Hi, I need a new left hand, wrist and forearm for the acting humanoids that we build and tour round science centres. Make it a skeletal metal robotic hand, life-size and with nothing covered, because visitors like to see the works. It counts on its fingers, points, waves and turns its palm over. It doesn't have to grip. Each finger folds and opens on its own, in half a second at most. The wrist should go at least 55° back and 40° forward, and swing 60° in a second. The forearm should turn through at least 160° in two seconds. The thumb need only take a new pose between shows, over 25° or so. A 100 g prop may lie on the open palm, or spread over the four fingertips.

The elbow is fixed, with the forearm 16° below level. The arm hangs from four M5 screws on 30 x 44 mm. From that face down to the elbow I can give you 120 mm, and from the elbow to the middle fingertip it should be 430 to 530 mm. Keep it under 1.7 kg. The figure supplies dry air at 6 bar through 4 mm tube, and a five-pin M12 A-coded connector with 24 V drive (1 A), a small 24 V logic feed and RS-485. The stop button cuts the drive feed, and then the fingers must open and no joint may stay under air pressure. Visitors will get at it, so a 20 N knock on a fingertip or the thumb, or a 50 N push on the palm, mustn't break anything.

We need 20 a year, for indoor shows all day long. Aim for £2,500 each in parts and shop time. A small general metalwork shop makes the pieces, there's no money for dedicated tooling, and one fitter does the assembly. Our technicians look after it on tour, so whatever wears first must be changed on the figure with hand tools.

The designer's answer:

**What the shows and the visitors ask**

Six movements are powered: four fingers, wrist bend and forearm roll. Their working loads are small. I estimate the hand at 0.35 kg with its centre 70 mm from the wrist. With the prop on the fingertips, at most 179 mm out, that is (0.35 × 0.07 + 0.1 × 0.179) × 9.81 = 0.42 Nm at the wrist, or about 0.45 Nm with acceleration.

The visitors load it far more. A 20 N knock on the middle fingertip, 179 mm from the wrist, is 3.6 Nm. A 50 N push on the palm, 62 mm out, is 3.1 Nm there, but 13 Nm at the forearm's front bearing, 262 mm away. Knocks that bend the fingers or wrist should therefore end on solid stops, not in gear teeth.

**Plates instead of a carved hand**

A palm milled from solid would need eight walls 1.52 mm thick beside slots 5.4 mm wide and 17 mm deep. A casting needs a pattern. At 20 a year and £2,500, I choose flat pieces, laser-cut without tooling and screwed together, which also leaves the works open to view.

Each finger has two stainless ribs in the palm, one aluminium first link between them, two stainless plates outside that, and one aluminium tip between the plates. Single and double layers alternate, so every pivot is held at both ends, and a finger is only 8.44 mm wide over its plates. The eight ribs are held by two pairs of comb-shaped aluminium straps, 6.35 mm thick, and six of them also by one tie bolt at the heel.

**One cord to close a finger, one to open it**

Geared servos could pull the fingers, but their gearing would resist the return springs when the power goes. The figure already carries air, so each finger gets a bought pull cylinder, 10 mm bore and 25 mm stroke, on the forearm. With its 4 mm rod it pulls (78.5 − 12.6) × 0.6 = 40 N. I allow 17 N for its own spring, seals and sheath. The remaining 23 N on a 4.4 mm arm is 0.10 Nm, less 0.02 Nm for the return spring. A 25 g share of the prop and the finger's own weight ask about 0.03 Nm.

A 0.6 mm cord runs through a sheath into the palm and on to the fingertip, and curls all three joints. A second cord along the back leads to a spring in the palm and straightens them. Hardened 2 mm pins stop the knuckle and middle joint. The worst knock puts 20 × 92.5 / 5.6 = 330 N on the knuckle's pin, which is held in both ribs: 330 / (2 × 3.14) = 53 MPa in shear.

**A muscle and a spring for the wrist**

A gearmotor like the roll's, with a 2 Nm peak, would take the 3.6 Nm knock in its teeth. An air cylinder would need a 25 mm bore for the 245 N that the wrist takes fully back, and is wider still outside. A braided air muscle pulls at least as hard and is only 21 mm across when swollen. It pulls the hand back, and an extension spring pulls it forward. A second muscle would need its own valves and leave the hand with no rest position.

Both cords work at 8 mm radius on a drum, so 110° of travel takes 15.4 mm. The muscle gives 430 to 245 N, the spring 90 to 155 N. The least torque is (245 − 155) × 8 = 0.72 Nm fully back, and 90 × 8 = 0.72 Nm fully forward, against the 0.45 Nm needed.

At each end of travel, horns on two ribs meet a steel shell over a rubber sleeve. The fingertip knock plus the muscle's 0.72 Nm is 4.3 Nm. On a 16.9 mm arm that is 255 N, or 2.7 MPa over the rubber's 6.35 × 15 mm on its pillar.

**Turning the forearm**

With the wrist bent back, the hand and prop put about 0.4 Nm on the roll axis. A 24 V, 28 mm planetary gearmotor gives 1.2 Nm at 30 rpm. It sits in line behind the bearings. It is 83 mm long and reaches 25.5 mm behind the elbow line, so the elbow has separate screws in two cheeks and no axle through the middle.

The shaft runs in two 6801 bearings with centres 30 mm apart. The palm push loads the front one with 50 × 262 / 30 + 50 = 490 N, about half its static rating. At the root of the shaft's 10.98 mm spigot, 12.9 Nm / 130 mm³ gives 99 MPa in stainless 303, and the home sensor's flat between the bearings sees about as much. A pin in an arc groove stops the roll 4° beyond each end of its travel, which keeps the hoses from winding up. An encoder and a home sensor give the position.

**A thumb that is set and locked**

A motor here would cost money and earn nothing in the show. The thumb swings ±15° on one bolt, and a second bolt in an arc slot locks it. A 20 N knock acts 52 mm from the neck of its stainless bracket, 23.6 × 1.52 mm, and bends it at about 115 MPa.

**Valves on the still side**

Valves on the forearm would need only one air hose across the roll, but the roll would have to carry them. I put all six on one manifold between the upper-arm plates, with the circuit board plugged on top. Six 3 mm hoses and one flat sensor lead loop across the roll joint. The motor and home sensor leads never move.

With the drive feed cut, the finger valves exhaust and the muscle's vent valve opens. Small jets in the exhausts slow the air.

**How the pieces are made**

- Ribs, finger plates and brackets: stainless 304, 1.52 mm, laser-cut, bent where needed, close-fitting pin holes reamed.
- Links, straps, forearm and arm plates: aluminium 6061-T6 sheet, laser-cut.
- Roll housing, forearm block, palm block and manifold: milled aluminium.
- Drum, shaft, axle, pivot posts and clevises: turned.
- Bought: cylinders, muscle, gearmotor, valves, bearings, sensors, fittings and dowels.

**Putting it together and changing a cord**

The roll unit comes first, then the upper arm with its valves, then the forearm. Each finger is stacked between its own ribs. The four are stacked round the drum and drawn together by the tie bolt, and the straps close the palm. The hand then slips between the wrist bearings and the axle is pushed through.

The muscle's cord loops round a clevis pin and ends in a knot in a pocket of the drum. The spring's cord loops round a pin in the drum. Both can be renewed with the wrist assembled. Screwed adjusters take up the finger cords.

**Check against the brief**

- Elbow to fingertip: met, 481 mm within 430 to 530 mm. Mounting face to elbow: met, 108 mm of the 120 mm.
- Life-size: met, 181 mm from wrist axis to fingertip; a man's hand is about 190 mm long.
- Mass: 1.3 kg by estimate against 1.7 kg; to be weighed.
- Travel: met, with roll 180° (160° asked), wrist 65° back and 45° forward (55° and 40°), thumb 30° (25°).
- Speed: to be tested. The fingers' flow controls are to be set for 0.45 s; the roll motor's 30 rpm is 180°/s, so 160° takes 0.9 s plus starting and stopping, against 2 s. The wrist's 60° in a second depends on its flow control and 0.7 mm vent jet.
- Prop: met by torque at both ends of the wrist's travel, lying on the hand. With the palm down, a finger's spring holds little more than the finger.
- Knocks and push: missed at the roll gearbox. With the wrist fully back, a sideways 20 N knock on the middle fingertip acts 162 mm off the roll axis and sends 3.2 Nm into the gearbox, above its 2 Nm peak. It needs a slipping coupling or a stronger gearbox. The sections worked above hold, as their 99 and 115 MPa stay below the 190 MPa or more at which stainless 303 and 304 yield; a proof load must confirm the rest.
- Drive current: met, 6 × 0.042 + 0.5 = 0.75 A of the 1 A.
- Mounting, connector and air supply: met, with 5.5 mm holes on 30 × 44 mm, a five-pin M12 A-coded plug and a 4 mm push-in union. The forearm is fixed 16° below level.
- Stop: met by the valves' rest positions; the manifold itself stays at 6 bar until the figure's air is shut off. Timing to be tested.
- Service on the figure: the cords, which I expect to wear first, can be reached with hand tools; to be tried by a technician.
- Cost: not costed; parts and shop time must be priced against the £2,500 before release. Untooled plates, one muscle with a spring, bought cylinders and the unpowered thumb serve it. The many small pieces cost fitting time.

Two places need an endurance test. The wrist spring's end loops reach about 60% of the wire's strength in every full swing. The wrist cords are doubled, and their two 1 mm strands share a 1.5 mm groove, so one rides partly on the other. A life of all-day shows isn't shown yet: the groove must be widened past 2 mm, and the loops' fatigue worked out for the swings expected.

design.py (build123d, millimetres) builds the pieces and their assembly, and ends with product, the parts list, where each made piece names the folder of its shop programs. Its other words: bodies: what moves as one, the first standing still; joins: how the copies of a body hold; joints: a tree, each at 0 in the pose drawn; stops: copies that meet at the end of a range; couples: gears, screws, belts and cables; springs: their two ends; cables: drawn only; order: each copy with the way it comes from, and how far; show: about six seconds of the product at work; stands: false if it is held, hung or bolted down; mounted: what a wall, door or bench holds; set: formed after fitting; part_of: the larger machine; yearly: how many are made in a year; spec: the ratings, loads, sizes and flows of such a product; drives: what moves each axis; tools: tool points with their payload; harnesses: wires and cables with their ends, holds and runs, cut to length. Part 1 of 3:

FILE: design.py
"""Left hand, wrist and forearm of an air-driven acting humanoid, built from plates."""
import math
from collections import defaultdict, namedtuple

from build123d import *


# ---------------------------------------------------------------- stock and fits
SHEET_T, FOREARM_T, ARM_T, PLATE_T, STRAP_T = 1.52, 2.28, 3.04, 4.76, 6.35  # sheet gauges
M2, M25, M3, M4, M5 = 2, 2.5, 3, 4, 5
CLEAR = {M2: 2.2, M25: 2.7, M3: 3.2, M4: 4.3, M5: 5.3}  # clearance holes, ISO 273 fine
PIN_D, PIN_TIGHT, PIN_FREE = 2, 1.98, 2.03  # small dowels; their reamed holes, pressed and slipped
SHORT_PIN, LONG_PIN, CORD_PIN, DRUM_PIN, ANCHOR_PIN = 6, 8, 10, 14, 28
DOWEL_D, DOWEL_TIGHT = 3, 2.98
LEAD_IN, SEAT_PRESS = 0.3, 0.01  # chamfer; interference of a bearing's seat

# ---------------------------------------------------------------- pose and travel
ELBOW_Z, ELBOW_DIP, ELBOW_TO_WRIST = 215, 16, 300  # the forearm's length
ROLL_POSE, ROLL_NEUTRAL = 45, 90  # from palm up; the travel is centred on thumb up
ROLL_TRAVEL, ROLL_OVERRUN = 90, 4  # each way, to palm up and palm down, and the way left from there to the stop
WRIST_POSE, WRIST_BACK, WRIST_FORWARD = 62, 65, 45
KNUCKLE_TRAVEL, TIP_TRAVEL = 85, 65

# ---------------------------------------------------------------- fingers: x along, y to the palm side, z to the little finger
# A tendon on the palm side runs to the fingertip and curls all three joints, each until it meets its stop or an object.
# A second one along the back, pulled by a spring in the palm, straightens them.
Finger = namedtuple("Finger", "x y fan first middle middle_travel spring")  # the knuckle's place in the hand, link lengths
FINGERS = {
    "Index": Finger(85, 31, 3, 35.5, 27, 75, "Return spring"),  # its stops halt it short of the thumb, however that is set
    "Middle": Finger(86.5, 10, 0, 39.5, 31, 90, "Return spring"),
    "Ring": Finger(84, -10, 0, 30, 27, 90, "Return spring"),
    "Little": Finger(78, -30, -2, 23.5, 23, 75, "Little return spring"),  # and this one short of the strap
}
MIDDLE_SIZES = {"Long": FINGERS["Middle"].middle, "Medium": FINGERS["Ring"].middle, "Short": FINGERS["Little"].middle}
GAP = 5.4  # between a finger's side plates
FINGER_W = GAP + 2 * SHEET_T
ROOT_R, LINK_R, LINK_CHIN, MIDDLE_R, WAIST = 7, 6, 7, 5, 3.2  # side profile of the links
TIP_L, TIP_R, TIP_NOSE_R, TIP_PAD_R, TIP_HUB_R, LOBE_R = 24, 5, 2, 8.5, 4.2, 2.2  # side profile
PIVOT_D, KNUCKLE_D, PIVOT_PLAY, BUSH_BORE = 4, 6, 0.05, 2.55
POST_COLLAR, POST_EDGE = (0.8, 0.3), 0.2  # a post's thrust collar, which leaves 0.34 of end play, 0.09 at the limits of plate and post; its lead-in
RIVET_D, RIVET_FLARE, POST_CORE, POST_THREAD = 3, 0.3, 2.05, 4.6  # a pivot post's hollow rivet, its bore and thread
SLIT, WEB_R, WEB_FROM, WEB_TO = 1, 2, (6.5, 7.3), (-6, 6)  # saw slit for the tendons; the round ends of the web that it leaves, from each pivot
KNOT_HOLE, KNOT_D, FLEXOR_KNOT, EXTENSOR_KNOT, TIP_SLIT = 2.5, 1.8, (4.2, 3.6), (4.2, -2.3), 4.5  # the tendons' stopper knots lie in cross holes at the end of the fingertip's slit
SPACER_Y, SPACER_SHARE, SPACER_LOBE = 5.6, 0.44, 3  # spacer of the middle plates, under which the tendon runs
KNUCKLE_STOP, MIDDLE_STOP, PIN_ROOM = (5.6, 180), (4.8, 0), 1.3  # stop pins: radius and angle about the joint; their notches' radius
TIP_STOP, STOP_SLEEVE = (-6, 0), (3, 2.05)  # from the end joint; the sleeve on its screw
GUIDE = (-10, 5.7)  # tendon guide, from the knuckle
TENDON_Y, TENDON_D, SHEATH_D, SHEATH_SEAT, TENDON_BORE = 3.4, 0.6, 2.5, 2.6, 1.2
STOP_X, STOP_L, STOP_LOW, STOP_HIGH, STOP_SOCKET = -22.5, 9.5, -1.7, 6.3, 3.5  # sheath stop
STOP_PINS = [(STOP_X + 2.25, 0.2), (STOP_X + STOP_L - 2.25, 0.2)]
STOP_PIN_HOLE = 2.1  # drilled in the ribs; the sheath always thrusts the stop's pins against the same side
SPRING_Y = -4.7

# The fingers' springs have an open hook at the rear, with a gap that passes the anchor
Spring = namedtuple("Spring", "outer wire coils tension stretch gap")
SPRINGS = {
    "Return spring": Spring(5, 0.7, 43, 2, 5.9, 2.1),  # 0.72 N/mm: 6.2 N straight, 14.2 N and 1070 MPa in a fist
    "Little return spring": Spring(5, 0.6, 38, 2, 6, 1.9),  # 0.41 N/mm: 4.4 N straight, 8.7 N and 1040 MPa in a fist
    "Wrist spring": Spring(12, 2, 38.25, 0, 36, 0),  # 4.3 N/mm: 90 N forward, 117 N straight, 155 N back, where the coils bear 32% of the wire's strength and the loops 60%
}


def polar(r, angle, about=(0, 0)):
    return about[0] + r * math.cos(math.radians(angle)), about[1] + r * math.sin(math.radians(angle))


# ---------------------------------------------------------------- palm: x to the fingers, y to the thumb, z out of the palm
RIB_H, KNUCKLE_R, NOTCH = 17, 7.5, 1  # depth of the ribs
BAY = 2 * FINGERS["Middle"].y - FINGER_W  # between the two wrist ribs
STRAPS_X, STRAP_IN, STRAP_OUT, STRAP_FROM, STRAP_TO, COMB_PLAY = (39.3, 62), 5.5, 11, -35.5, 36.5, 0.1
TIE, TIE_D, TIE_BOLT, RIB_HEEL, HEEL_WALL = (16.5, 3), 5, 35, 12.5, 21
TIE_SPIGOT, TIE_SEAT, ANCHOR = (4, 0.7), 4.1, (21.5, SPRING_Y)  # the tie's spacer and bushes sit in the ribs by spigots; anchor pin of the two inner springs
ANCHOR_HOLE = 2.4  # the anchor pin is pressed into the dipped ribs and passes the wrist ribs freely
DIP_FROM, DIP_TO, DIP_FLOOR = 44, 57.3, 1.7
STUB_FROM, STUB_SCREW = 30, 33
SHEATH_HOLE, SHEATH_HOLE_AT = 8, (3, 4)  # both sheaths of a side pass the heel wall together, clear of the tie bolt: height, and inward from the outer finger
GROMMET_BORE, GROMMET_D, GROMMET_LIP = 6, 10, 1
HOOK_HOLE, HOOK_BAR, HOOK_RISE = 2, 1.6, 0.2  # each outer spring's loop arches over the bar between two holes in the heel wall
POST_FROM, BLOCK_FLOOR = 55.5, -2

# ---------------------------------------------------------------- thumb
LUG_Y, LUG_Z, LUG_HALF, THUMB_LEAN, THUMB_SEAT = 21, 13.5, 5.25, 15, 5.5
LUG_TOP, LUG_BEVEL = THUMB_SEAT - 0.1, 1.2
DISC_AT, DISC_D, THUMB_POSE, THUMB_TRAVEL = (41, 14.5), 32.5, 57, 15
LOCK = (12.3, -14)  # lock bolt, radius and angle
BASE_R, BASE_L, BASE_END_R, BASE_HOLLOW = 17.7, 29, 9, (28.5, -49, -40)
BRIDGE_L, BRIDGE_ANGLE, BRIDGE_R, BRIDGE_END_R, BRIDGE_LOCKS = 25, -39, 8.5, 7, (-6.3, -0.7, 4.9)
TABS, TAB_W, TAB_DROP = (0, 21), 5, 7.5
THUMB_TIP_L, THUMB_TIP_R, THUMB_TIP_ANGLE = 26, 6.5, -26

# ---------------------------------------------------------------- wrist
DRUM_D, CORD_R, CORD_D, CORD_GROOVE, CORD_KNOT = 23, 8, 1, 1.5, (3.2, 7)
DRUM_PINS = [polar(5.8, 90), polar(5.8, 205)]
DRUM_PIN_FLOAT = 0.1  # each way, of the second pin in its slot in the wrist ribs
DRUM_SCREW_ANGLE, DRUM_SCREW_Z, DRUM_SCREW_L = 28, 3.2, 10  # two screws bear on the axle's flat
CORD_PIN_AT = polar(9.7, 47)  # across the groove; the spring's cord is threaded under it
KNOT_POCKET, STOPPER_D = (4, 5.7), 4.2  # drilled into the groove from the fingers' side; it grips the stopper knot of the muscle's cord while that is slack
HUB_D, WRIST_PLAY = 7.8, 0.15  # the drum's hubs pass through the ribs and run between the bearings' inner rings; end play
AXLE_D, AXLE_FIT, AXLE_HEAD, AXLE_FLAT, SENSOR_SHAFT, SENSOR_FLAT, AXLE_TIP = 6, 5.99, (8, 1), 2.5, 4, 1.5, 5.5
WRIST_BEARING, BEARING_FLANGE = (6, 13, 5), (15, 1.1)  # F686ZZ
# Wrist stop: the ribs' horns strike a steel shell, which spreads the blow over the rubber inside it: 2.4 MPa with 50 N on the palm, 0.5 parked
BUFFER_AT, BUFFER_D, BUFFER_L, BUFFER_RUBBER, HORN_AT, HORN_R = 18, 11.112, 17, (9, 6, 15), 17, 2.5
PILLAR_D, BUFFER_SEAT, BUFFER_SPIGOT = 6.35, 4.5, (4.48, 1.8)  # its pillar sits in reamed holes of both plates
SENSOR_BOARD_R, SENSOR_BOARD_T, SENSOR_TAIL, BOARD_SPACER, BOARD_SPACER_D = 9.5, 1, 5.5, 2, 4
SENSOR_SCREWS_X, SENSOR_HOLE = (-13, -35), 2.4  # the board's own M2 screws; the wide holes let it centre on the axle
SENSOR_D, SENSOR_TOP, SENSOR_H, ROTOR_D, ROTOR_CAP = 16, 11, 3, 6, (9.5, 1.7)

# ---------------------------------------------------------------- forearm: origin on the wrist axis, x to the hand
FOREARM_L, FOREARM_GAP, FOREARM_R, FOREARM_H = 182, 18, 10, 29
FORK_SPACER_X, BRACKET_SPACERS_X, SPACER_D = -40, (-62, -107), 5
FOREARM_WAIST = ((-70, -7), -174)  # the plates' back edge leaves 22 across for the swollen muscle: its highest place, and where it starts
FOREARM_WINDOWS = [(-142, 2.5, 56, 16), (-84.5, 3.3, 34, 11), (-51, 2, 13, 11)]
WRIST_ANCHOR = (-177, 13)  # the spacer that passes through the wrist spring's loop
SPRING_TILT = round(math.degrees(math.atan((CORD_R - WRIST_ANCHOR[1]) / -WRIST_ANCHOR[0])), 1)  # in line with its cord
BLOCK_L, BLOCK_TOP, BLOCK_LOW, BLOCK_SCREWS, BLOCK_PORT, BLOCK_DRILL = 14, 17.5, -29, 9, 9.5, 10
MUSCLE_Z, MUSCLE_L, MUSCLE_D, MUSCLE_SWOLLEN, FERRULE = -22, 130, 13, 21, 8
MUSCLE_STUD, MUSCLE_ROD, MUSCLE_GRIP = 4.5, 14, 7.5  # its clevis screws 3 either way from this grip to set the cord
MUSCLE_STROKE = CORD_R * math.radians(WRIST_BACK + WRIST_FORWARD)
MUSCLE_TILT = round(math.degrees(math.atan((-MUSCLE_Z - CORD_R) / FOREARM_L)), 1)  # in line with its cord
BRACKET_X, BRACKET_L, BRACKET_H, BRACKET_REACH, BRACKET_WINDOW = -118, 68, 29, 16.5, (35, 19)
CYLINDER_Y, CYLINDER_Z = 9.5, 8  # from the forearm plate; from the forearm's middle
# Pen cylinder of the CJ2 pattern, 10 bore: nose M8 x 1, rod M4, port M5
CYLINDER_D, CYLINDER_L, CYLINDER_HEAD, CYLINDER_BORE, STROKE = 11, 78, (14, 12.5), 10, 25
NOSE_D, NOSE_L, NOSE_NUT, ROD_OUT, ROD_THREAD, PORT_AT, PORT_FACE = 8, 8, (11, 4), 28, 15, 8, 6
CLEVIS_D, CLEVIS_L, CLEVIS_GRIP, CLEVIS_THREAD, CLEVIS_DRILL, CLEVIS_EYE, CLEVIS_SLOT = 6.35, 18, 10, 11, 12.3, 15.8, (1.6, 4.5)
ADJUSTER_D, ADJUSTER_HEAD, ADJUSTER_THREAD, ADJUSTER_AT = 5, 6, 7, BRACKET_L + 3
BARB_HEX, BARB_STUD, BARB_L, BARB_D, BARB_BORE, ELBOW_AXIS = 7, 3, 8, 2.4, 1.2, 7
THROTTLE_D, THROTTLE_AXIS, THROTTLE_BODY, THROTTLE_H = 6.5, 8, 12, 19  # flow control valve

# ---------------------------------------------------------------- roll unit
ROLL_BEARING, BEARING_SPAN = (12, 21, 5), 35  # 6801ZZ; with 50 N on the palm the front one carries half its static rating
ROLL_SEAT, ROLL_SLIP, ROLL_BORE, ROLL_WAIST = 12.005, 11.99, 21.01, 11.8  # k5 under the front bearing, g5 under the rear one, H7 in the housing
WAVE_WASHER, WAVE_HIGH, SHIM = (18, 12.2, 0.2), 0.8, (18, 12.05, 0.5)  # 1.38 high when free, it preloads both bearings with 25 N; the shim covers the circlip's gap
SPIGOT_D, SPIGOT_L, COLLAR_D, COLLAR_L, SHAFT_L, CROSS_PIN_AT, SHAFT_BORE_L = 11, 12, 14, 2, 39, 7, 12
CIRCLIP_GROOVE, CIRCLIP_T = (11.5, 1.1), 1  # DIN 471 12 x 1
CIRCLIP_AT = -BEARING_SPAN - WAVE_HIGH - SHIM[2] - CIRCLIP_T  # the groove's loaded flank
HOUSING_W, HOUSING_H, HOUSING_L, HOUSING_R, HOUSING_NOSE, SHOULDER_D, POCKET_D = 35, 35, 41.5, 4, (34.5, 12), 19, 29
HOUSING_X = -FOREARM_L - BLOCK_L - COLLAR_L
ROLL_STOP, STOP_GROOVE, STOP_PIN_L, STOP_PIN_IN = 14, (3.4, 3), 10, 5.5
FLANGE_T, PILOT_L, FLANGE_SCREWS, TAP_DEPTH = 3, 1.5, (27, 27), 8
MOTOR_D, GEAR_L, CAN_L, ENCODER_L, MOTOR_BOSS, MOTOR_PCD, MOTOR_TAP = 28, 35, 38, 10, (16, 2), 22, 5
MOTOR_SHAFT_D, MOTOR_SHAFT_L, MOTOR_PLAY = 6, 15, 0.03  # the motor's shaft floats in the roll shaft and drives it by its key
KEY_W, KEY_L, KEY_TOP, KEYWAY_TOP, KEYWAY_L, CHIP_HOLE = 2, 8, 3.8, 4, 9.5, 3  # DIN 6885 A 2 x 2 x 8; the keyway runs out into a cross hole
HOME_AT, HOME_FLAT, HOME_L, HOME_PITCH, HOME_GAP = -BEARING_SPAN / 2, (2.5, 10), 20, 0.5, 0.3  # the home sensor sees a flat for some 50 degrees from palm up, and the round shaft over the rest of the travel
CHEEK_SCREW_AT, CHEEK_SCREW_Z, CHEEK_R, ELBOW_LOCK = 26, 13, 12, 20

# ---------------------------------------------------------------- upper arm: origin on the elbow bolts
ARM_GAP = HOUSING_W + 2 * PLATE_T
ARM_FRONT, ARM_BACK, ARM_GUARD, ARM_LOW, ARM_TOP = -30, 38, 50, -17, 108  # the plates reach back past the motor and its lead
ARM_WINDOWS = [(8, 84, 62, 27), (19, 55.5, 46, 19), (11, 16, 60, 17)]
RIBBON_TIE, TIE_HOLES = (-15, 62), (4, 9)  # tie bridge, its holes and their spacing
MOUNT_WINDOWS = [(0, 21, 15, 15), (22, 0, 16, 28)]  # a window and a notch, each with its opposite
TOP_SCREWS, MOUNT_HOLES, MOUNT_D, SOCKET_HOLE = 56, (30, 44), 5.5, 16.2  # M5 to the rest of the upper arm; M12 socket
ARM_MID = (ARM_FRONT + ARM_BACK) / 2
MANIFOLD_Z, MANIFOLD_L, MANIFOLD_H, MANIFOLD_R, GALLERY_Z, GALLERY_D, FEED_D, PORT_D = 30, 58, 14, 1, 5, 2.5, 3, 1.2
STATIONS, ROW_X, PORT_PITCH, VALVE_SCREW = (-16.5, -5.5, 5.5, 16.5), 11.5, 4, (7.5, 2.5)
MANIFOLD_SCREW, STANDOFF_Y, MANIFOLD_POCKET = (25.5, 10), 25.5, (1, 18, 4.5)  # the pocket between the muscle's valves: start, width, depth
MANIFOLD_CHANNEL = (3.5, 9, 7)  # lightens the underside between the jets, from each side of the feed to an end: start, width, depth
INLET_BLOCK, INLET_AXIS, SUPPLY_TUBE, UNION, UNION_GRIP = (9, 9, 13), 8.5, (4, 2.5, 25), (9, 28), 12  # a stub of tube leads up to the union for the robot's air line
JETS = {"Finger jet": 0.35, "Muscle jet": 0.7}  # orifices in the exhausts: from 6 bar a finger opens in 0.3 s, and the wrist swings fully forward in 0.75 s
VALVE_BASE, VALVE_H, VALVE_PIN = (20, 10, 8), 25, (3.5, 1.27)
COIL_PIN_D, RECEPTACLE, RECEPTACLE_HOLE = 0.8, (1.4, 3.6), 1.5
BOARD_W, BOARD_T = 42, 1.6

UP, DOWN = (Align.CENTER, Align.CENTER, Align.MIN), (Align.CENTER, Align.CENTER, Align.MAX)


# ================================================================ sketch helpers
def tangent(a, b):
    """Heading of the line that leaves circle a for circle b, with both on its left."""
    lean = max(-1, min(1, round((a[2] - b[2]) / math.dist(a[:2], b[:2]), 12)))
    return math.atan2(b[1] - a[1], b[0] - a[0]) + math.asin(lean)


def belt(*wheels):
    """A face bounded by tangents and arcs, anticlockwise round circles (x, y, r). A negative r is a hollow, 0 a corner."""
    headings = [tangent(a, b) for a, b in zip(wheels, wheels[1:] + wheels[:1])]

    def rim(wheel, heading):
        return Vector(wheel[0] + wheel[2] * math.sin(heading), wheel[1] - wheel[2] * math.cos(heading))

    edges = []
    for k, wheel in enumerate(wheels):
        come, go = headings[k - 1], headings[k]
        turn = (go - come) % math.tau if wheel[2] > 0 else -((come - go) % math.tau)
        start, end, onward = rim(wheel, come), rim(wheel, go), rim(wheels[(k + 1) % len(wheels)], go)
        if (end - start).length > 1e-5:
            edges.append(Edge.make_three_point_arc(start, rim(wheel, come + turn / 2), end))
        if (onward - end).length > 1e-5:
            edges.append(Edge.make_line(end, onward))
    return Face(Wire(edges))


def bent(*corners):
    """The section of a bent sheet along its middle line; the inner radius is one thickness."""
    points = [Vector(*c) for c in corners]
    ways = [(b - a).normalized() for a, b in zip(points, points[1:])]
    right, left = [], []
    for k, point in enumerate(points):
        come, go = ways[max(k - 1, 0)], ways[min(k, len(ways) - 1)]
        if k in (0, len(ways)):
            side = Vector(go.Y, -go.X) * SHEET_T / 2
            right.append(((point + side).X, (point + side).Y, 0))
            left.append(((point - side).X, (point - side).Y, 0))
        else:
            centre = point + (go - come).normalized() * 1.5 * SHEET_T / math.cos(math.radians(come.get_angle(go) / 2))
            outer, inner = (centre.X, centre.Y, 2 * SHEET_T), (centre.X, centre.Y, -SHEET_T)
            right.append(outer if come.cross(go).Z > 0 else inner)
            left.append(inner if come.cross(go).Z > 0 else outer)
    return belt(*right, *reversed(left))


def bore(at, way, d, depth):
    """The room of a drilled hole."""
    return Solid.make_cylinder(d / 2, depth, Plane(origin=at, z_dir=way))


def lead_in(at, way, d):
    """The chamfer at the mouth of a bore."""
    return Solid.make_cone(d / 2 + LEAD_IN, d / 2, LEAD_IN, Plane(origin=at, z_dir=way))


def holes(d, *centres):
    with BuildSketch() as circles:
        with Locations(*centres):
            Circle(d / 2)
    return circles.sketch


# ================================================================ fingers
def stop_notch(centre, pin, travel):
    """The way of a stop pin round a hub, open to the rim; its walls end the joint's travel."""
    r, spare = pin[0], math.degrees((PIN_ROOM - PIN_D / 2 - 0.02) / pin[0])
    start, end = min(pin[1], pin[1] + travel) + spare, max(pin[1], pin[1] + travel) - spare
    return belt(*[(*polar(reach, angle, centre), PIN_ROOM) for reach, angle in ((r, start), (3 * r, start), (3 * r, end), (r, end))], (*centre, PIN_ROOM - r))


def web_ends(finger):
    return WEB_FROM, (FINGERS[finger].first + WEB_TO[0], WEB_TO[1])


def web(finger):
    return belt(*[(*end, WEB_R) for end in web_ends(finger)])


def make_first_link(finger, machined=True):
    """Both tendons lie in a slit from the back; the closing one runs under the web that is left on the palm side."""
    f = FINGERS[finger]
    head, chin = (f.first, 0), 1
    with BuildPart() as link:
        with BuildSketch():
            add(belt((0, 0, ROOT_R), (*head, LINK_R), (f.first - LINK_CHIN, ROOT_R - chin, chin)))
            add(stop_notch((0, 0), KNUCKLE_STOP, -KNUCKLE_TRAVEL), mode=Mode.SUBTRACT)
            add(stop_notch(head, MIDDLE_STOP, f.middle_travel), mode=Mode.SUBTRACT)
            Circle(KNUCKLE_D / 2, mode=Mode.SUBTRACT)
            add(holes(PIVOT_D, head), mode=Mode.SUBTRACT)
        extrude(amount=PLATE_T / 2, both=True)
        if machined:
            add([lead_in((x, 0, PLATE_T / 2), (0, 0, -1), d) for x, d in ((0, KNUCKLE_D), (f.first, PIVOT_D))], mode=Mode.SUBTRACT)
            with BuildSketch():
                Rectangle(3 * f.first, 4 * ROOT_R)
                add(web(finger), mode=Mode.SUBTRACT)
            extrude(amount=SLIT / 2, both=True, mode=Mode.SUBTRACT)
    return link.part


def blade(length, radius):
    """Nose and pad of a fingertip."""
    return (length - TIP_NOSE_R, -1.7, TIP_NOSE_R), (length - TIP_PAD_R, radius - TIP_PAD_R - 0.3, TIP_PAD_R)


def make_fingertip(machined=True):
    """Two lobes at its root meet the stop sleeve; the slit leads the tendons to the holes for their knots."""
    reach, touch = -TIP_STOP[0], STOP_SLEEVE[0] / 2 + LOBE_R + 0.02
    lead = math.degrees(math.acos((TIP_R ** 2 + reach ** 2 - touch ** 2) / (2 * TIP_R * reach)))
    with BuildPart() as tip:
        with BuildSketch():
            add(belt((0, 0, 0), (*polar(TIP_R, 180 + lead), LOBE_R), *blade(TIP_L, TIP_R), (8, TIP_R + 3, -3), (*polar(TIP_R, 180 - lead - TIP_TRAVEL), LOBE_R)))
            Circle(TIP_HUB_R)
            Circle(PIVOT_D / 2, mode=Mode.SUBTRACT)
            add(holes(KNOT_HOLE, FLEXOR_KNOT, EXTENSOR_KNOT), mode=Mode.SUBTRACT)
        extrude(amount=PLATE_T / 2, both=True)
        if machined:
            add(lead_in((0, 0, PLATE_T / 2), (0, 0, -1), PIVOT_D), mode=Mode.SUBTRACT)
            with Locations((TIP_SLIT - TIP_L / 2, 0)):
                Box(TIP_L, TIP_L, SLIT, mode=Mode.SUBTRACT)
    return tip.part


def spacer_at(length):
    return SPACER_SHARE * length, SPACER_Y


def post_places(size):
    """The longest finger's end pivot is a through bolt instead of a post."""
    length = MIDDLE_SIZES[size]
    return [(0, 0), spacer_at(length)] + [(length, 0)] * (size != "Long")


def flare(x, y, z):
    """A post's flared end, and the countersink for it, in a face at z."""
    return Solid.make_cone(RIVET_D / 2 + RIVET_FLARE, RIVET_D / 2, RIVET_FLARE, Plane(origin=(x, y, z), z_dir=(0, 0, -1)))


def make_middle_plate(size, tapped=False):
    length = MIDDLE_SIZES[size]
    with BuildPart() as plate:
        with BuildSketch():
            add(belt((0, 0, MIDDLE_R), (length / 2, -WAIST - length, -length), (length, 0, MIDDLE_R), (*spacer_at(length), SPACER_LOBE)))
            add(holes(CLEAR[M25], (0, 0), (length, 0), spacer_at(length)), mode=Mode.SUBTRACT)
            if tapped:
                add(holes(RIVET_D, *post_places(size)), mode=Mode.SUBTRACT)
            add(holes(M2 if tapped else CLEAR[M2], (length + TIP_STOP[0], TIP_STOP[1])), mode=Mode.SUBTRACT)
            add(holes(PIN_TIGHT if tapped else PIN_FREE, polar(*MIDDLE_STOP)), mode=Mode.SUBTRACT)
        extrude(amount=SHEET_T)
        if tapped:
            add([flare(*p, SHEET_T) for p in post_places(size)], mode=Mode.SUBTRACT)
    return plate.part


def flexor_length(finger, closed):
    """Of the closing tendon from the sheath stop to its knot, under the guide, the web and the spacer."""
    f = FINGERS[finger]
    first = Rot(0, 0, closed * KNUCKLE_TRAVEL)
    middle = first * Pos(f.first, 0) * Rot(0, 0, closed * f.middle_travel)
    tip = middle * Pos(f.middle, 0) * Rot(0, 0, closed * TIP_TRAVEL)
    post = (PIVOT_D + TENDON_D) / 2
    guides = [(Pos(), (STOP_X + STOP_L, TENDON_Y), 0), (Pos(), GUIDE, post), *[(first, end, WEB_R + TENDON_D / 2) for end in web_ends(finger)],
              (middle, spacer_at(f.middle), post), (tip, FLEXOR_KNOT, 0)]
    wheels = [((frame * Pos(*p)).position.X, (frame * Pos(*p)).position.Y, r) for frame, p, r in guides]
    spans = list(zip(wheels, wheels[1:]))
    straights = sum(math.sqrt(math.dist(a[:2], b[:2]) ** 2 - (a[2] - b[2]) ** 2) for a, b in spans)
    return straights + sum(b[2] * math.remainder(tangent(b, c) - tangent(a, b), math.tau) for (a, b), (_, c) in zip(spans, spans[1:]))


def extensor_travel(finger):
    """The opening tendon winds round the three pivot posts."""
    f = FINGERS[finger]
    return math.radians((KNUCKLE_D + TENDON_D) * KNUCKLE_TRAVEL + (PIVOT_D + TENDON_D) * (f.middle_travel + TIP_TRAVEL)) / 2


def make_sheath_stop():
    with BuildPart() as stop:
        with BuildSketch():
            with Locations((STOP_X, STOP_LOW)):
                RectangleRounded(STOP_L, STOP_HIGH - STOP_LOW, 0.5, align=Align.MIN)
            add(holes(PIN_TIGHT, *STOP_PINS), mode=Mode.SUBTRACT)
        extrude(amount=GAP / 2, both=True)
        add(bore((STOP_X, TENDON_Y, 0), (1, 0, 0), SHEATH_SEAT, STOP_SOCKET), mode=Mode.SUBTRACT)
        with Locations((STOP_X, TENDON_Y - TENDON_BORE / 2)):  # the tendon is laid in through this slot
            Box(STOP_L, STOP_HIGH, TENDON_BORE, align=(Align.MIN, Align.MIN, Align.CENTER), mode=Mode.SUBTRACT)
    return stop.part


def make_tube(outer, inner, length, edge=0):
    with BuildPart() as tube:
        Cylinder(outer / 2, length, align=UP)
        if edge:
            chamfer(tube.edges().filter_by(GeomType.CIRCLE), edge)
        if inner:
            Cylinder(inner / 2, length, align=UP, mode=Mode.SUBTRACT)
    return tube.part


def journal(pivot):
    """What a link with this bore turns on; the collar keeps it off the far plate."""
    with BuildPart() as pin:
        Cylinder((pivot - PIVOT_PLAY) / 2, GAP, align=UP)
        chamfer(pin.edges().group_by(Axis.Z)[0], POST_EDGE)
        add(bore((0, 0, GAP), (0, 0, -1), pivot + 2 * POST_COLLAR[0], POST_COLLAR[1]))
    return pin.part


def make_bush():
    with BuildPart() as bush:
        add(journal(PIVOT_D))
        Cylinder(BUSH_BORE / 2, GAP, align=UP, mode=Mode.SUBTRACT)
    return bush.part


def make_pivot_post(pivot=PIVOT_D, staked=True):
    """Journal and spacer of a finger: tapped for the near plate's screw, flared flush into the far plate."""
    with BuildPart() as post:
        add(journal(pivot))
        Cylinder(RIVET_D / 2 - 0.01, GAP + SHEET_T + (0 if staked else 0.4 * RIVET_FLARE), align=UP)
        if staked:
            add(flare(0, 0, GAP + SHEET_T))
        Cylinder(POST_CORE / 2, 2 * GAP, align=UP, mode=Mode.SUBTRACT)
        Cylinder(M25 / 2, POST_THREAD, align=UP, mode=Mode.SUBTRACT)
    return post.part


def make_stop_sleeve():
    return make_tube(*STOP_SLEEVE, GAP, 0.1)


def spring_length(name):
    s = SPRINGS[name]
    loop = s.outer - s.wire
    return (s.outer / 2 + s.gap if s.gap else loop) + (s.coils + 1) * s.wire + s.stretch + loop


def make_spring(name):
    s, length = SPRINGS[name], spring_length(name)
    r, loop = s.outer / 2, s.outer - 1.5 * s.wire
    rear = r + s.gap if s.gap else loop
    with BuildPart() as spring:
        with Locations((0, 0, rear)):
            Cylinder(r, length - rear - loop, align=UP)
            Cylinder(r - s.wire, length - rear - loop, align=UP, mode=Mode.SUBTRACT)
        with Locations((0, 0, length - r)):
            Torus(r - s.wire / 2, s.wire / 2, rotation=(90, 360 * s.coils % 360, 0))
        if s.gap:  # half a turn on a straight shank
            with BuildLine(Plane.XZ):
                shank = Line((s.wire / 2 - r, rear + s.wire), (s.wire / 2 - r, r))
                JernArc(shank @ 1, shank % 1, r - s.wire / 2, 180)
            with BuildSketch(Plane(origin=(s.wire / 2 - r, 0, rear + s.wire))):
                Circle(s.wire / 2 - 0.01)
            sweep()
        else:
            with Locations((0, 0, r)):
                Torus(r - s.wire / 2, s.wire / 2, rotation=(90, 0, 0))
    return spring.part


# ================================================================ palm
def rib_plate(finger, side, rear, cuts=(), third_post=False):
    """What all ribs share, in the finger's frame. Side -1 is the thumb side, under the screw heads; side 1 carries the posts."""
    f, half = FINGERS[finger], RIB_H / 2
    posts = [(0, 0), GUIDE] + [(STUB_SCREW - f.x, 0)] * third_post
    skew = side * (GAP + SHEET_T) / 2 * math.tan(math.radians(f.fan))
    with BuildPart() as rib:
        with BuildSketch(Plane.XY.offset(side * GAP / 2)):
            add(belt((GUIDE[0] + 2, 0, half), (0, 0, KNUCKLE_R), (GUIDE[0] + 2, 0, half), *[(x - f.x, y, r) for x, y, r in rear]))
            with Locations(*[((x - f.x) / math.cos(math.radians(f.fan)) - skew, y) for x in STRAPS_X for y in (-half, half)]):
                Rectangle(STRAP_T + 2 * COMB_PLAY, 2 * NOTCH, mode=Mode.SUBTRACT)
            add(holes(RIVET_D if side > 0 else CLEAR[M25], *posts), mode=Mode.SUBTRACT)
            add(holes(PIN_TIGHT if side > 0 else PIN_FREE, polar(*KNUCKLE_STOP)), mode=Mode.SUBTRACT)
            add(holes(STOP_PIN_HOLE, *STOP_PINS), mode=Mode.SUBTRACT)
            with Locations((-f.x, 0)):
                for cut in cuts:
                    add(cut, mode=Mode.SUBTRACT)
        extrude(amount=side * SHEET_T)
        if side > 0:
            add([flare(*p, FINGER_W / 2) for p in posts], mode=Mode.SUBTRACT)
    return rib.part


def square_end(x, r):
    return (x + r, RIB_H / 2 - r, r), (x + r, r - RIB_H / 2, r)


def drum_pin_slot():
    """It points at the first pin: its flanks carry the wrist's torque, and its length takes up the error in the pins' distance."""
    first, second = (Vector(*pin) for pin in DRUM_PINS)
    with BuildSketch() as slot:
        SlotCenterPoint(second, second + (first - second).normalized() * DRUM_PIN_FLOAT, PIN_FREE)
    return slot.sketch


def make_wrist_rib(finger, machined=True):
    """The inner rib of the middle or ring finger carries the drum; its horns meet the wrist's buffer."""
    lead = math.degrees(math.acos((BUFFER_AT ** 2 + HORN_AT ** 2 - (BUFFER_D / 2 + HORN_R) ** 2) / (2 * BUFFER_AT * HORN_AT)))
    front, back, blend = 180 - WRIST_FORWARD, 180 + WRIST_BACK, 12
    rear = [(TIE[0], RIB_H / 2 + blend, -blend), (*polar(HORN_AT, front - lead), HORN_R), (*polar(BUFFER_AT, front), -BUFFER_D / 2),
            (0, 0, DRUM_D / 2),
            (*polar(BUFFER_AT, back), -BUFFER_D / 2), (*polar(HORN_AT, back + lead), HORN_R), (TIE[0], -RIB_H / 2 - blend, -blend)]
    cuts = [holes(HUB_D + 0.2, (0, 0)), holes(TIE_SEAT, TIE), holes(ANCHOR_HOLE, ANCHOR)]
    if machined:
        cuts += [holes(PIN_FREE, DRUM_PINS[0]), drum_pin_slot()]
    return rib_plate(finger, 1 if finger == "Middle" else -1, rear, cuts)


def make_dipped_rib(finger):
    """The outer rib of the middle or ring finger dips where the sheath crosses it."""
    r = 3
    dip = belt((DIP_FROM + r, DIP_FLOOR + r, r), (DIP_TO - r, DIP_FLOOR + r, r), (DIP_TO, RIB_H, 0), (DIP_FROM, RIB_H, 0))
    return rib_plate(finger, -1 if finger == "Middle" else 1, square_end(RIB_HEEL, r), [dip, holes(TIE_SEAT, TIE), holes(PIN_TIGHT, ANCHOR)])


def make_stub_rib(finger):
    side = 1 if finger == "Index" else -1
    return rib_plate(finger, side, square_end(STUB_FROM, 3), third_post=True)


def knuckle(finger):
    """A finger's frame in the hand."""
    f = FINGERS[finger]
    return Pos(f.x, f.y) * Rot(0, 0, f.fan) * Rot(90, 0, 0)


def make_outer_rib(finger):
    """The edge of the palm: bent in to a heel wall, and again to a foot on the tie bolt."""
    side = -1 if finger == "Index" else 1
    hand, wall = knuckle(finger).inverse(), HEEL_WALL - FINGERS[finger].x + SHEET_T / 2
    foot_y, leg, joint = -side * (BAY / 2 + FINGER_W + SHEET_T / 2), side * (GAP + SHEET_T) / 2, STUB_FROM - 3
    toe, bolt = ((hand * Pos(x, foot_y, TIE[1])).position for x in (RIB_HEEL, TIE[0]))
    along = (bolt - toe).normalized()
    corner = toe + along * (wall - toe.X) / along.X
    leg_plate = rib_plate(finger, side, square_end(joint, 0), third_post=True)
    with BuildPart() as rib:
        add(leg_plate)
        with BuildSketch(Plane.XZ):
            add(bent((joint - FINGERS[finger].x, leg), (wall, leg), (wall, corner.Z), (toe.X, toe.Z)))
        extrude(amount=RIB_H / 2, both=True)
        hook = [(HOOK_HOLE, SPRING_Y + s * (HOOK_HOLE + HOOK_BAR) / 2, 0) for s in (-1, 1)]
        for d, y, z in hook + [(SHEATH_HOLE, SHEATH_HOLE_AT[0], -side * SHEATH_HOLE_AT[1])]:
            add(bore((wall - SHEET_T / 2, y, z), (1, 0, 0), d, SHEET_T), mode=Mode.SUBTRACT)
        across = along.cross(Vector(0, 1, 0))
        add(bore(bolt - across * SHEET_T, across, CLEAR[M25], 2 * SHEET_T), mode=Mode.SUBTRACT)
    return rib.part


def make_strap(row, front, bevelled=True):
    """A comb across the four channels. The front ones have a lug for the thumb bracket."""
    r = 1
    with BuildPart() as strap:
        with BuildSketch():
            with Locations((STRAP_FROM, STRAP_IN)):
                RectangleRounded(STRAP_TO - STRAP_FROM, STRAP_OUT - STRAP_IN, r, align=Align.MIN)
            if front:
                with Locations(Location((LUG_Y, LUG_Z), -THUMB_LEAN)):
                    RectangleRounded(2 * LUG_HALF, 2 * LUG_TOP, r)
                    Circle(CLEAR[M3] / 2, mode=Mode.SUBTRACT)
            for f in FINGERS.values():
                slope = math.tan(math.radians(f.fan))
                with Locations((f.y + (STRAPS_X[row] - f.x) * slope, 0)):
                    Rectangle(FINGER_W + STRAP_T * abs(slope) + 2 * COMB_PLAY, RIB_H - 2 * NOTCH, mode=Mode.SUBTRACT)
        extrude(amount=STRAP_T / 2, both=True)
        add(bore((0, 0, 0), (0, 1, 0), CLEAR[M3], STRAP_OUT), mode=Mode.SUBTRACT)
        if front and bevelled:  # the lug's top keeps the bracket from swinging; a bevel clears the bracket's bend
            with Locations(Location((LUG_Y, LUG_Z), -THUMB_LEAN) * Pos(0, LUG_TOP, (row - 0.5) * STRAP_T) * Rot(45, 0, 0)):
                Box(3 * LUG_HALF, LUG_BEVEL * math.sqrt(2), LUG_BEVEL * math.sqrt(2), mode=Mode.SUBTRACT)
    return strap.part


def make_palm_block():
    """Keeps the wrist ribs apart and takes the strap screws."""
    x0, x1, step, r, hollow = STRAPS_X[0] - STRAP_T / 2, STRAPS_X[1] + STRAP_T / 2, STRAPS_X[0] + STRAP_T / 2, 0.5, 4.5
    top = STRAP_IN - r
    with BuildPart() as block:
        with BuildSketch():
            add(belt((x0 + r, -top, r), (x1 - r, -top, r), (x1 - r, top, r), (POST_FROM + r, top, r),
                     (POST_FROM - hollow, BLOCK_FLOOR + hollow, -hollow), (step + hollow, BLOCK_FLOOR + hollow, -hollow),
                     (step - r, top, r), (x0 + r, top, r)))
        extrude(amount=BAY / 2, both=True)
        for x in STRAPS_X:
            add(bore((x, -STRAP_IN, 0), (0, 1, 0), CLEAR[M3], 2 * STRAP_IN), mode=Mode.SUBTRACT)
    return block.part


def spigoted(d, length, spigot, inner):
    """A spacer with a spigot at each end."""
    with BuildPart() as spacer:
        Cylinder(d / 2, length)
        Cylinder(spigot[0] / 2, length + 2 * spigot[1])
        ends = spacer.edges().group_by(Axis.Z)
        chamfer(ends[0] + ends[-1], POST_EDGE)
        Cylinder(inner / 2, 2 * length, mode=Mode.SUBTRACT)
    return spacer.part


def make_tie_spacer(length):
    return spigoted(TIE_D, length, TIE_SPIGOT, CLEAR[M25])


# ================================================================ thumb
BRACKET_ENDS = (STRAPS_X[0] - (STRAP_T + SHEET_T) / 2, STRAPS_X[1] + (STRAP_T + SHEET_T) / 2)


def make_thumb_bracket():
    """A saddle over the straps' lugs; x lies along its bolts."""
    x0, x1 = BRACKET_ENDS
    web, low, lobe = THUMB_SEAT + SHEET_T / 2, -4, 4.5
    lock, flat, r = THUMB_POSE + LOCK[1], 2.4, 1  # the ear's neck is as wide as the web's flat allows
    with BuildPart() as bracket:
        with BuildSketch(Plane.XZ):
            add(bent((x0, low), (x0, web), (x1, web), (x1, low)))
        extrude(amount=LUG_HALF, both=True)
        fillet(bracket.edges().filter_by(Axis.X).group_by(Axis.Z)[0], 2)
        with BuildSketch(Plane.XY.offset(THUMB_SEAT)):
            add(belt((x0 + flat, LUG_HALF, 0), (x0 + flat, 0, 0), (x1 - flat, 0, 0), (x1 - flat, LUG_HALF, 0), (x1 - flat - 0.1, LUG_HALF + r, -r),
                     (*polar(LOCK[0], lock - THUMB_TRAVEL, DISC_AT), lobe), (*polar(LOCK[0], lock + THUMB_TRAVEL, DISC_AT), lobe),
                     (*DISC_AT, 6.5), (x0 + flat + 0.1, LUG_HALF + r, -r)))
            SlotArc(Edge.make_three_point_arc(*[polar(LOCK[0], lock + a, DISC_AT) for a in (-THUMB_TRAVEL, 0, THUMB_TRAVEL)]), CLEAR[M25], mode=Mode.SUBTRACT)
            add(holes(M3, DISC_AT), mode=Mode.SUBTRACT)  # tapped: the centre screw stands fast in it while its nut is slackened
        extrude(amount=SHEET_T)
        add(bore((x0 - SHEET_T, 0, 0), (1, 0, 0), CLEAR[M3], x1), mode=Mode.SUBTRACT)
    return bracket.part


def make_thumb_spacer():
    return make_tube(TIE_D, CLEAR[M3], STRAPS_X[1] - STRAPS_X[0] - STRAP_T, 0.2)


def make_thumb_base():
    with BuildPart() as base:
        with BuildSketch():
            add(belt((0, 0, BASE_R), BASE_HOLLOW, (BASE_L, 0, BASE_END_R)))
            Circle(CLEAR[M3] / 2, mode=Mode.SUBTRACT)
            add(holes(CLEAR[M25], polar(*LOCK)), mode=Mode.SUBTRACT)
            add(holes(CLEAR[M2], (BASE_L, 0), polar(BRIDGE_LOCKS[0], BRIDGE_ANGLE, (BASE_L, 0))), mode=Mode.SUBTRACT)
        extrude(amount=PLATE_T)
    return base.part


def make_thumb_disc():
    with BuildPart() as disc:
        with BuildSketch():
            Circle(DISC_D / 2)
            Circle(CLEAR[M3] / 2, mode=Mode.SUBTRACT)
            add(holes(CLEAR[M25], polar(*LOCK)), mode=Mode.SUBTRACT)
        extrude(amount=SHEET_T)
    return disc.part


def make_thumb_bridge(front):
    """The front plate has two tabs folded over the thumb's back, and a thread for the first lock screw."""
    lean = math.degrees(math.asin((BRIDGE_R - BRIDGE_END_R) / BRIDGE_L))
    with BuildPart() as bridge:
        with BuildSketch():
            add(belt((0, 0, BRIDGE_R), (BRIDGE_L, 0, BRIDGE_END_R)))
            add(holes(CLEAR[M2], (0, 0), *[(BRIDGE_L + x, 0) for x in BRIDGE_LOCKS[1:]]), mode=Mode.SUBTRACT)
            add(holes(M2 if front else CLEAR[M2], (BRIDGE_LOCKS[0], 0)), mode=Mode.SUBTRACT)
        extrude(amount=SHEET_T)
        if front:
            edge = Plane.YZ.rotated((0, 0, -lean))
            root = BRIDGE_R - 0.8
            with BuildSketch(*[edge.offset(x - 1) for x in TABS]):  # bend reliefs
                with Locations((root, 0)):
                    Rectangle(TAB_DROP, SHEET_T, align=Align.MIN)
            extrude(amount=TAB_W + 2, mode=Mode.SUBTRACT)
            with BuildSketch(*[edge.offset(x) for x in TABS]):
                add(bent((root - 1, SHEET_T / 2), (root + 1.5 * SHEET_T + 0.1, SHEET_T / 2), (root + 1.5 * SHEET_T + 0.1, SHEET_T - TAB_DROP)))
            extrude(amount=TAB_W)
    return bridge.part


def make_thumb_tip():
    nose, pad = blade(THUMB_TIP_L, THUMB_TIP_R)
    with BuildPart() as tip:
        with BuildSketch():
            add(belt((0, 0, THUMB_TIP_R), (pad[0], -pad[1], pad[2]), (nose[0], -nose[1], nose[2])))
            add(holes(CLEAR[M2], *[polar(x, -THUMB_TIP_ANGLE) for x in BRIDGE_LOCKS[1:]]), mode=Mode.SUBTRACT)
        extrude(amount=PLATE_T)
    return tip.part


# ================================================================ wrist and forearm
def radial(r, angle, z):
    """Mouth and direction of a hole drilled toward the z axis."""
    return (*polar(r, angle), z), (*polar(-1, angle), 0)


HUBS_L = FOREARM_GAP - 2 * BEARING_FLANGE[1] - WRIST_PLAY
AXLE_HALF = FOREARM_GAP / 2 - BEARING_FLANGE[1] + WRIST_BEARING[2]
AXLE_FLAT_L = 2 * DRUM_SCREW_Z + M25 + 1


def make_wrist_drum():
    with BuildPart() as drum:
        Cylinder(DRUM_D / 2, BAY)
        chamfer(drum.edges().filter_by(GeomType.CIRCLE), LEAD_IN)
        Cylinder(HUB_D / 2, HUBS_L)
        ends = drum.edges().group_by(Axis.Z)
        chamfer(ends[0] + ends[-1], POST_EDGE)
        Cylinder(AXLE_D / 2, HUBS_L, mode=Mode.SUBTRACT)
        add([lead_in((0, 0, s * HUBS_L / 2), (0, 0, -s), AXLE_D) for s in (-1, 1)], mode=Mode.SUBTRACT)
        with BuildSketch():
            Circle(DRUM_D)
            Circle(CORD_R - CORD_D / 2, mode=Mode.SUBTRACT)
        extrude(amount=CORD_GROOVE / 2, both=True, mode=Mode.SUBTRACT)
        extrude(holes(PIN_TIGHT, *DRUM_PINS), amount=BAY, both=True, mode=Mode.SUBTRACT)
        extrude(holes(PIN_FREE, CORD_PIN_AT), amount=BAY, both=True, mode=Mode.SUBTRACT)
        add(bore(*radial(DRUM_D / 2, 0, 0), *KNOT_POCKET), mode=Mode.SUBTRACT)
        for z in (-DRUM_SCREW_Z, DRUM_SCREW_Z):
            add(bore(*radial(DRUM_D / 2, DRUM_SCREW_ANGLE, z), M25, DRUM_D / 2), mode=Mode.SUBTRACT)
    return drum.part


def make_wrist_axle():
    """Head on the little finger's side; the flat on its tip turns the angle sensor."""
    with BuildPart() as axle:
        Cylinder(AXLE_FIT / 2, 2 * AXLE_HALF)
        chamfer(axle.edges().group_by(Axis.Z)[0], LEAD_IN)
        with Locations((0, 0, AXLE_HALF)):
            Cylinder(AXLE_HEAD[0] / 2, AXLE_HEAD[1], align=UP)
        with Locations((0, 0, -AXLE_HALF)):
            Cylinder(SENSOR_SHAFT / 2 - 0.02, AXLE_TIP, align=DOWN)
        chamfer(axle.edges().group_by(Axis.Z)[0], LEAD_IN)
        with Locations((0, -SENSOR_FLAT - AXLE_D / 2, -AXLE_HALF - 0.5)):
            Box(AXLE_D, AXLE_D, AXLE_TIP, align=DOWN, mode=Mode.SUBTRACT)
        with Locations((0, -AXLE_FLAT - AXLE_D / 2)):
            Box(AXLE_D, AXLE_D, AXLE_FLAT_L, mode=Mode.SUBTRACT)
    return axle.part


def make_sensor_board():
    end, r = SENSOR_SCREWS_X[1] + 1, 3
    with BuildPart() as board:
        with BuildSketch():
            add(belt((0, 0, SENSOR_BOARD_R), (-SENSOR_BOARD_R - r, SENSOR_TAIL + r, -r), (end, 0, SENSOR_TAIL), (-SENSOR_BOARD_R - r, -SENSOR_TAIL - r, -r)))
            Circle(SENSOR_SHAFT / 2 + 0.5, mode=Mode.SUBTRACT)
            add(holes(SENSOR_HOLE, *[(x, 0) for x in SENSOR_SCREWS_X]), mode=Mode.SUBTRACT)
        extrude(amount=SENSOR_BOARD_T)
    return board.part


BLOCK_REAR, BLOCK_X = -FOREARM_L - BLOCK_L, -FOREARM_L - BLOCK_L / 2
SPACERS = [*[(x, 0) for x in (FORK_SPACER_X, *BRACKET_SPACERS_X)], WRIST_ANCHOR]


def plate_edge(x):
    """Height of the forearm plates' palm-side edge, which rises from the waist to the block's top."""
    waist = FOREARM_WAIST[0][0]
    return FOREARM_H / 2 + (BLOCK_TOP - FOREARM_H / 2) * (x - waist) / (BLOCK_REAR - waist)


def make_forearm_plate():
    r, blend, ((waist_x, waist_y), start) = 4, 40, FOREARM_WAIST
    x, y = BLOCK_REAR + r, FOREARM_H / 2 - r
    with BuildPart() as plate:
        with BuildSketch():
            add(belt((0, 0, FOREARM_R), (waist_x, y, r), (x, BLOCK_TOP - r, r), (x, -y, r), (start, -y, r), (waist_x, waist_y - blend, -blend)))
            Circle((WRIST_BEARING[1] - SEAT_PRESS) / 2, mode=Mode.SUBTRACT)
            add(holes(CLEAR[M25], *SPACERS), mode=Mode.SUBTRACT)
            add(holes(BUFFER_SEAT, (-BUFFER_AT, 0)), mode=Mode.SUBTRACT)
            add(holes(M2, *[(x, 0) for x in SENSOR_SCREWS_X]), mode=Mode.SUBTRACT)
            add(holes(CLEAR[M4], (BLOCK_X, BLOCK_SCREWS), (BLOCK_X, -BLOCK_SCREWS)), mode=Mode.SUBTRACT)
            for x, y, length, height in FOREARM_WINDOWS:
                with Locations((x, y)):
                    SlotOverall(length, height, mode=Mode.SUBTRACT)
        extrude(amount=FOREARM_T)
    return plate.part


def make_forearm_spacer():
    return make_tube(SPACER_D, M25, FOREARM_GAP, 0.2)


def make_buffer_pillar():
    return spigoted(PILLAR_D, FOREARM_GAP, BUFFER_SPIGOT, M3)


def make_buffer_shell():
    """It squeezes the rubber's wall by an eighth."""
    with BuildPart() as shell:
        add(make_tube(BUFFER_D, BUFFER_RUBBER[0], BUFFER_L, POST_EDGE))
        add([lead_in((0, 0, z), (0, 0, way), BUFFER_RUBBER[0]) for z, way in ((0, 1), (BUFFER_L, -1))], mode=Mode.SUBTRACT)
    return shell.part

def make_cylinder_bracket():
    """A channel: the rear flange takes two cylinder noses, the front one two tendon adjusters."""
    x0, x1, mid = BRACKET_X + SHEET_T / 2, BRACKET_X + BRACKET_L - SHEET_T / 2, SHEET_T / 2
    with BuildPart() as bracket:
        with BuildSketch(Plane.XZ):
            add(bent((x0, BRACKET_REACH), (x0, mid), (x1, mid), (x1, BRACKET_REACH - 3)))
        extrude(amount=BRACKET_H / 2, both=True)
        fillet(bracket.edges().filter_by(Axis.X).filter_by_position(Axis.Z, CYLINDER_Y, BRACKET_REACH), 4)
        extrude(holes(CLEAR[M25], *[(x, 0) for x in BRACKET_SPACERS_X]), amount=SHEET_T, mode=Mode.SUBTRACT)
        with BuildSketch():
            with Locations((sum(BRACKET_SPACERS_X) / 2, 0)):
                RectangleRounded(*BRACKET_WINDOW, 4)
        extrude(amount=SHEET_T, mode=Mode.SUBTRACT)
        for y in (-CYLINDER_Z, CYLINDER_Z):
            add(bore((x0 - mid, y, CYLINDER_Y), (1, 0, 0), NOSE_D + 0.2, SHEET_T), mode=Mode.SUBTRACT)
            add(bore((x1 - mid, y, CYLINDER_Y), (1, 0, 0), M3, SHEET_T), mode=Mode.SUBTRACT)
    return bracket.part


def make_tendon_clevis():
    """A fork whose pin takes the bight of the muscle's cord, or a tendon's spliced eye, which is slim enough to run into the adjuster."""
    with BuildPart() as clevis:
        Cylinder(CLEVIS_D / 2, CLEVIS_L, align=UP)
        chamfer(clevis.edges().filter_by(GeomType.CIRCLE), LEAD_IN)
        Cylinder(M4 / 2, CLEVIS_THREAD, align=UP, mode=Mode.SUBTRACT)
        Cylinder((M4 - 0.7) / 2, CLEVIS_DRILL, align=UP, mode=Mode.SUBTRACT)
        with Locations((0, 0, CLEVIS_L)):
            Box(2 * CLEVIS_D, *CLEVIS_SLOT, align=DOWN, mode=Mode.SUBTRACT)
        add(bore(*radial(CLEVIS_D / 2, 90, CLEVIS_EYE), PIN_FREE, CLEVIS_D), mode=Mode.SUBTRACT)
    return clevis.part


def make_tendon_adjuster():
    """Takes up the tendon's slack, 1.5 in to 2.5 out; the knurl on its head is left out"""
    with BuildPart() as adjuster:
        Cylinder(ADJUSTER_D / 2, ADJUSTER_HEAD, align=UP)
        Cylinder(M3 / 2, ADJUSTER_THREAD, align=DOWN)
        ends = adjuster.edges().group_by(Axis.Z)
        chamfer(ends[0] + ends[-1], LEAD_IN)
        Cylinder(TENDON_BORE / 2, 2 * ADJUSTER_THREAD, mode=Mode.SUBTRACT)
        add(bore((0, 0, ADJUSTER_HEAD), (0, 0, -1), SHEATH_SEAT, STOP_SOCKET), mode=Mode.SUBTRACT)
    return adjuster.part


def block_face(y, r=0):
    """A place on the block's front face, which stands square to the muscle, or r inside it."""
    return BLOCK_L - y * math.tan(math.radians(MUSCLE_TILT)) - r / math.cos(math.radians(MUSCLE_TILT)), y


MUSCLE_SEAT = block_face(MUSCLE_Z)
MUSCLE_PORT = polar(-BLOCK_PORT, MUSCLE_TILT, MUSCLE_SEAT)


def block_airways():
    """Mouth, direction, depth and thread depth: the muscle's stud, and the cross hole with a barb at each end, to fill and to vent."""
    return [((*MUSCLE_SEAT, 0), (*polar(-1, MUSCLE_TILT), 0), BLOCK_DRILL, MUSCLE_STUD + 1.5),
            *[((*MUSCLE_PORT, s * FOREARM_GAP / 2), (0, 0, -s), FOREARM_GAP / 2 + 0.5, BARB_STUD + 1.5) for s in (-1, 1)]]


def make_forearm_block():
    """x along the forearm from its rear face, y to the palm side."""
    r, half = 2, FOREARM_GAP / 2
    with BuildPart() as block:
        with BuildSketch():
            add(belt((r, BLOCK_TOP - r, r), (r, BLOCK_LOW + r, r), (*block_face(BLOCK_LOW + r, r), r), (*block_face(BLOCK_TOP - r, r), r)))
            add(holes(M4, (BLOCK_L / 2, BLOCK_SCREWS), (BLOCK_L / 2, -BLOCK_SCREWS)), mode=Mode.SUBTRACT)
            add(holes(DOWEL_TIGHT, (CROSS_PIN_AT, 0)), mode=Mode.SUBTRACT)
        extrude(amount=half, both=True)
        add(bore((0, 0, 0), (1, 0, 0), SPIGOT_D, 2 * BLOCK_L), mode=Mode.SUBTRACT)
        add(lead_in((0, 0, 0), (1, 0, 0), SPIGOT_D), mode=Mode.SUBTRACT)
        add(bore((0, ROLL_STOP, 0), (1, 0, 0), DOWEL_TIGHT, BLOCK_L), mode=Mode.SUBTRACT)
        for at, way, depth, tapped in block_airways():
            add(bore(at, way, M5 - 0.8, depth), mode=Mode.SUBTRACT)
            add(bore(at, way, M5, tapped), mode=Mode.SUBTRACT)
    return block.part


# ================================================================ roll unit: z along the forearm, 0 at the housing's front face
def roll_waist():
    """Diameters and places of the relief between the two bearing seats."""
    front, rear, ramp = -ROLL_BEARING[2], ROLL_BEARING[2] - BEARING_SPAN, 1
    return [(ROLL_SLIP, rear), (ROLL_WAIST, rear + ramp), (ROLL_WAIST, front - ramp), (ROLL_SEAT, front)]


def make_roll_shaft():
    spigot, top = SPIGOT_D - 0.02, COLLAR_L + SPIGOT_L
    steps = [(0, -SHAFT_L), (ROLL_SLIP, -SHAFT_L), *roll_waist(), (ROLL_SEAT, 0), (COLLAR_D, 0), (COLLAR_D, COLLAR_L), (spigot, COLLAR_L), (spigot, top), (0, top)]
    with BuildPart() as shaft:
        with BuildSketch(Plane.XZ):
            Polygon(*[(d / 2, z) for d, z in steps], align=None)
        revolve(axis=Axis.Z)
        ends = shaft.edges().filter_by(GeomType.CIRCLE).group_by(Axis.Z)
        chamfer(ends[0] + ends[-1], 0.5)
        with BuildSketch(Plane.XY.offset(CIRCLIP_AT)):
            Circle(COLLAR_D / 2)
            Circle(CIRCLIP_GROOVE[0] / 2, mode=Mode.SUBTRACT)
        extrude(amount=CIRCLIP_GROOVE[1], mode=Mode.SUBTRACT)
        add(bore((0, 0, -SHAFT_L), (0, 0, 1), MOTOR_SHAFT_D + MOTOR_PLAY, SHAFT_BORE_L), mode=Mode.SUBTRACT)
        add(bore((0, 0, -SHAFT_L), (0, 0, 1), MOTOR_SHAFT_D - 0.2, SHAFT_BORE_L + 1), mode=Mode.SUBTRACT)
        with Locations((0, 0, -SHAFT_L)):
            Box(KEYWAY_TOP, KEY_W, KEYWAY_L, align=(Align.MIN, Align.CENTER, Align.MIN), mode=Mode.SUBTRACT)
        add(bore(*radial(COLLAR_D / 2, 0, KEYWAY_L + 1 - SHAFT_L), CHIP_HOLE, COLLAR_D / 2), mode=Mode.SUBTRACT)
        add(bore(*radial(SPIGOT_D / 2, 0, COLLAR_L + CROSS_PIN_AT), DOWEL_TIGHT, SPIGOT_D), mode=Mode.SUBTRACT)
        with Locations((0, HOME_FLAT[0] + COLLAR_D / 2, HOME_AT)):
            Box(COLLAR_D, COLLAR_D, HOME_FLAT[1], mode=Mode.SUBTRACT)
    return shaft.part


def stop_groove():
    """Start, middle and end of the groove in which the roll's stop pin runs."""
    reach = ROLL_TRAVEL + ROLL_OVERRUN - math.degrees((STOP_GROOVE[0] - DOWEL_D) / 2 / ROLL_STOP)
    return [polar(ROLL_STOP, 90 + ROLL_NEUTRAL + a) for a in (-reach, 0, reach)]


def corners(width, height):
    return [(x * width / 2, y * height / 2) for x, y in ((1, 1), (-1, 1), (-1, -1), (1, -1))]


def make_roll_housing():
    seat, width = ROLL_BORE, ROLL_BEARING[2]
    with BuildPart() as housing:
        with BuildSketch(Plane.XY.offset(-HOUSING_L)):
            RectangleRounded(HOUSING_W, HOUSING_H, HOUSING_R)
        extrude(amount=HOUSING_L - HOUSING_NOSE[1])
        Cylinder(HOUSING_NOSE[0] / 2, HOUSING_NOSE[1], align=DOWN)  # round where the tubes sweep past
        Cylinder(SHOULDER_D / 2, HOUSING_L, align=DOWN, mode=Mode.SUBTRACT)
        for d, mouth, way, depth in ((seat, 0, -1, width), (POCKET_D, -HOUSING_L, 1, HOUSING_L - BEARING_SPAN), (seat, -BEARING_SPAN, 1, width)):
            add(bore((0, 0, mouth), (0, 0, way), d, depth), mode=Mode.SUBTRACT)
            chamfer([e for e in housing.edges().filter_by(GeomType.CIRCLE) if abs(e.radius - d / 2) + abs(e.arc_center.Z - mouth) < 0.01], LEAD_IN)
        with BuildSketch():
            SlotArc(Edge.make_three_point_arc(*stop_groove()), STOP_GROOVE[0])
        extrude(amount=-STOP_GROOVE[1], mode=Mode.SUBTRACT)
        for x, y in corners(*FLANGE_SCREWS):
            add(bore((x, y, -HOUSING_L), (0, 0, 1), M3, TAP_DEPTH), mode=Mode.SUBTRACT)
        for x, y in corners(HOUSING_W, 2 * CHEEK_SCREW_Z):
            add(bore((x, y, -CHEEK_SCREW_AT), (-x, 0, 0), M4, TAP_DEPTH + 2), mode=Mode.SUBTRACT)
        add(bore(*radial(HOUSING_H / 2, 90, HOME_AT), M5, HOUSING_H / 2), mode=Mode.SUBTRACT)
    return housing.part


MOTOR_SCREWS = [polar(MOTOR_PCD / 2, a) for a in range(0, 360, 90)]


def make_motor_flange():
    with BuildPart() as flange:
        with BuildSketch():
            RectangleRounded(HOUSING_W, HOUSING_H, HOUSING_R)
        extrude(amount=-FLANGE_T)
        Cylinder(POCKET_D / 2 - 0.03, PILOT_L, align=UP)
        chamfer(flange.edges().group_by(Axis.Z)[-1], LEAD_IN)
        Cylinder(MOTOR_BOSS[0] / 2 + 0.05, 2 * FLANGE_T, mode=Mode.SUBTRACT)
        extrude(holes(CLEAR[M3], *MOTOR_SCREWS, *corners(*FLANGE_SCREWS)), amount=FLANGE_T, both=True, mode=Mode.SUBTRACT)
    return flange.part


CHEEK_L = ELBOW_TO_WRIST + HOUSING_X


def make_elbow_cheek():
    r, screws = 4.5, CHEEK_L - CHEEK_SCREW_AT
    with BuildPart() as cheek:
        with BuildSketch():
            add(belt((0, 0, CHEEK_R), (screws + 2, -CHEEK_SCREW_Z, r), (screws + 2, CHEEK_SCREW_Z, r)))
            Circle(M5 / 2, mode=Mode.SUBTRACT)
            add(holes(M4, (ELBOW_LOCK, 0)), mode=Mode.SUBTRACT)
            add(holes(CLEAR[M4], (screws, -CHEEK_SCREW_Z), (screws, CHEEK_SCREW_Z)), mode=Mode.SUBTRACT)
            add(belt((ELBOW_LOCK + 15, 0, 9), (screws - 12, 0, 11)), mode=Mode.SUBTRACT)
        extrude(amount=PLATE_T)
    return cheek.part
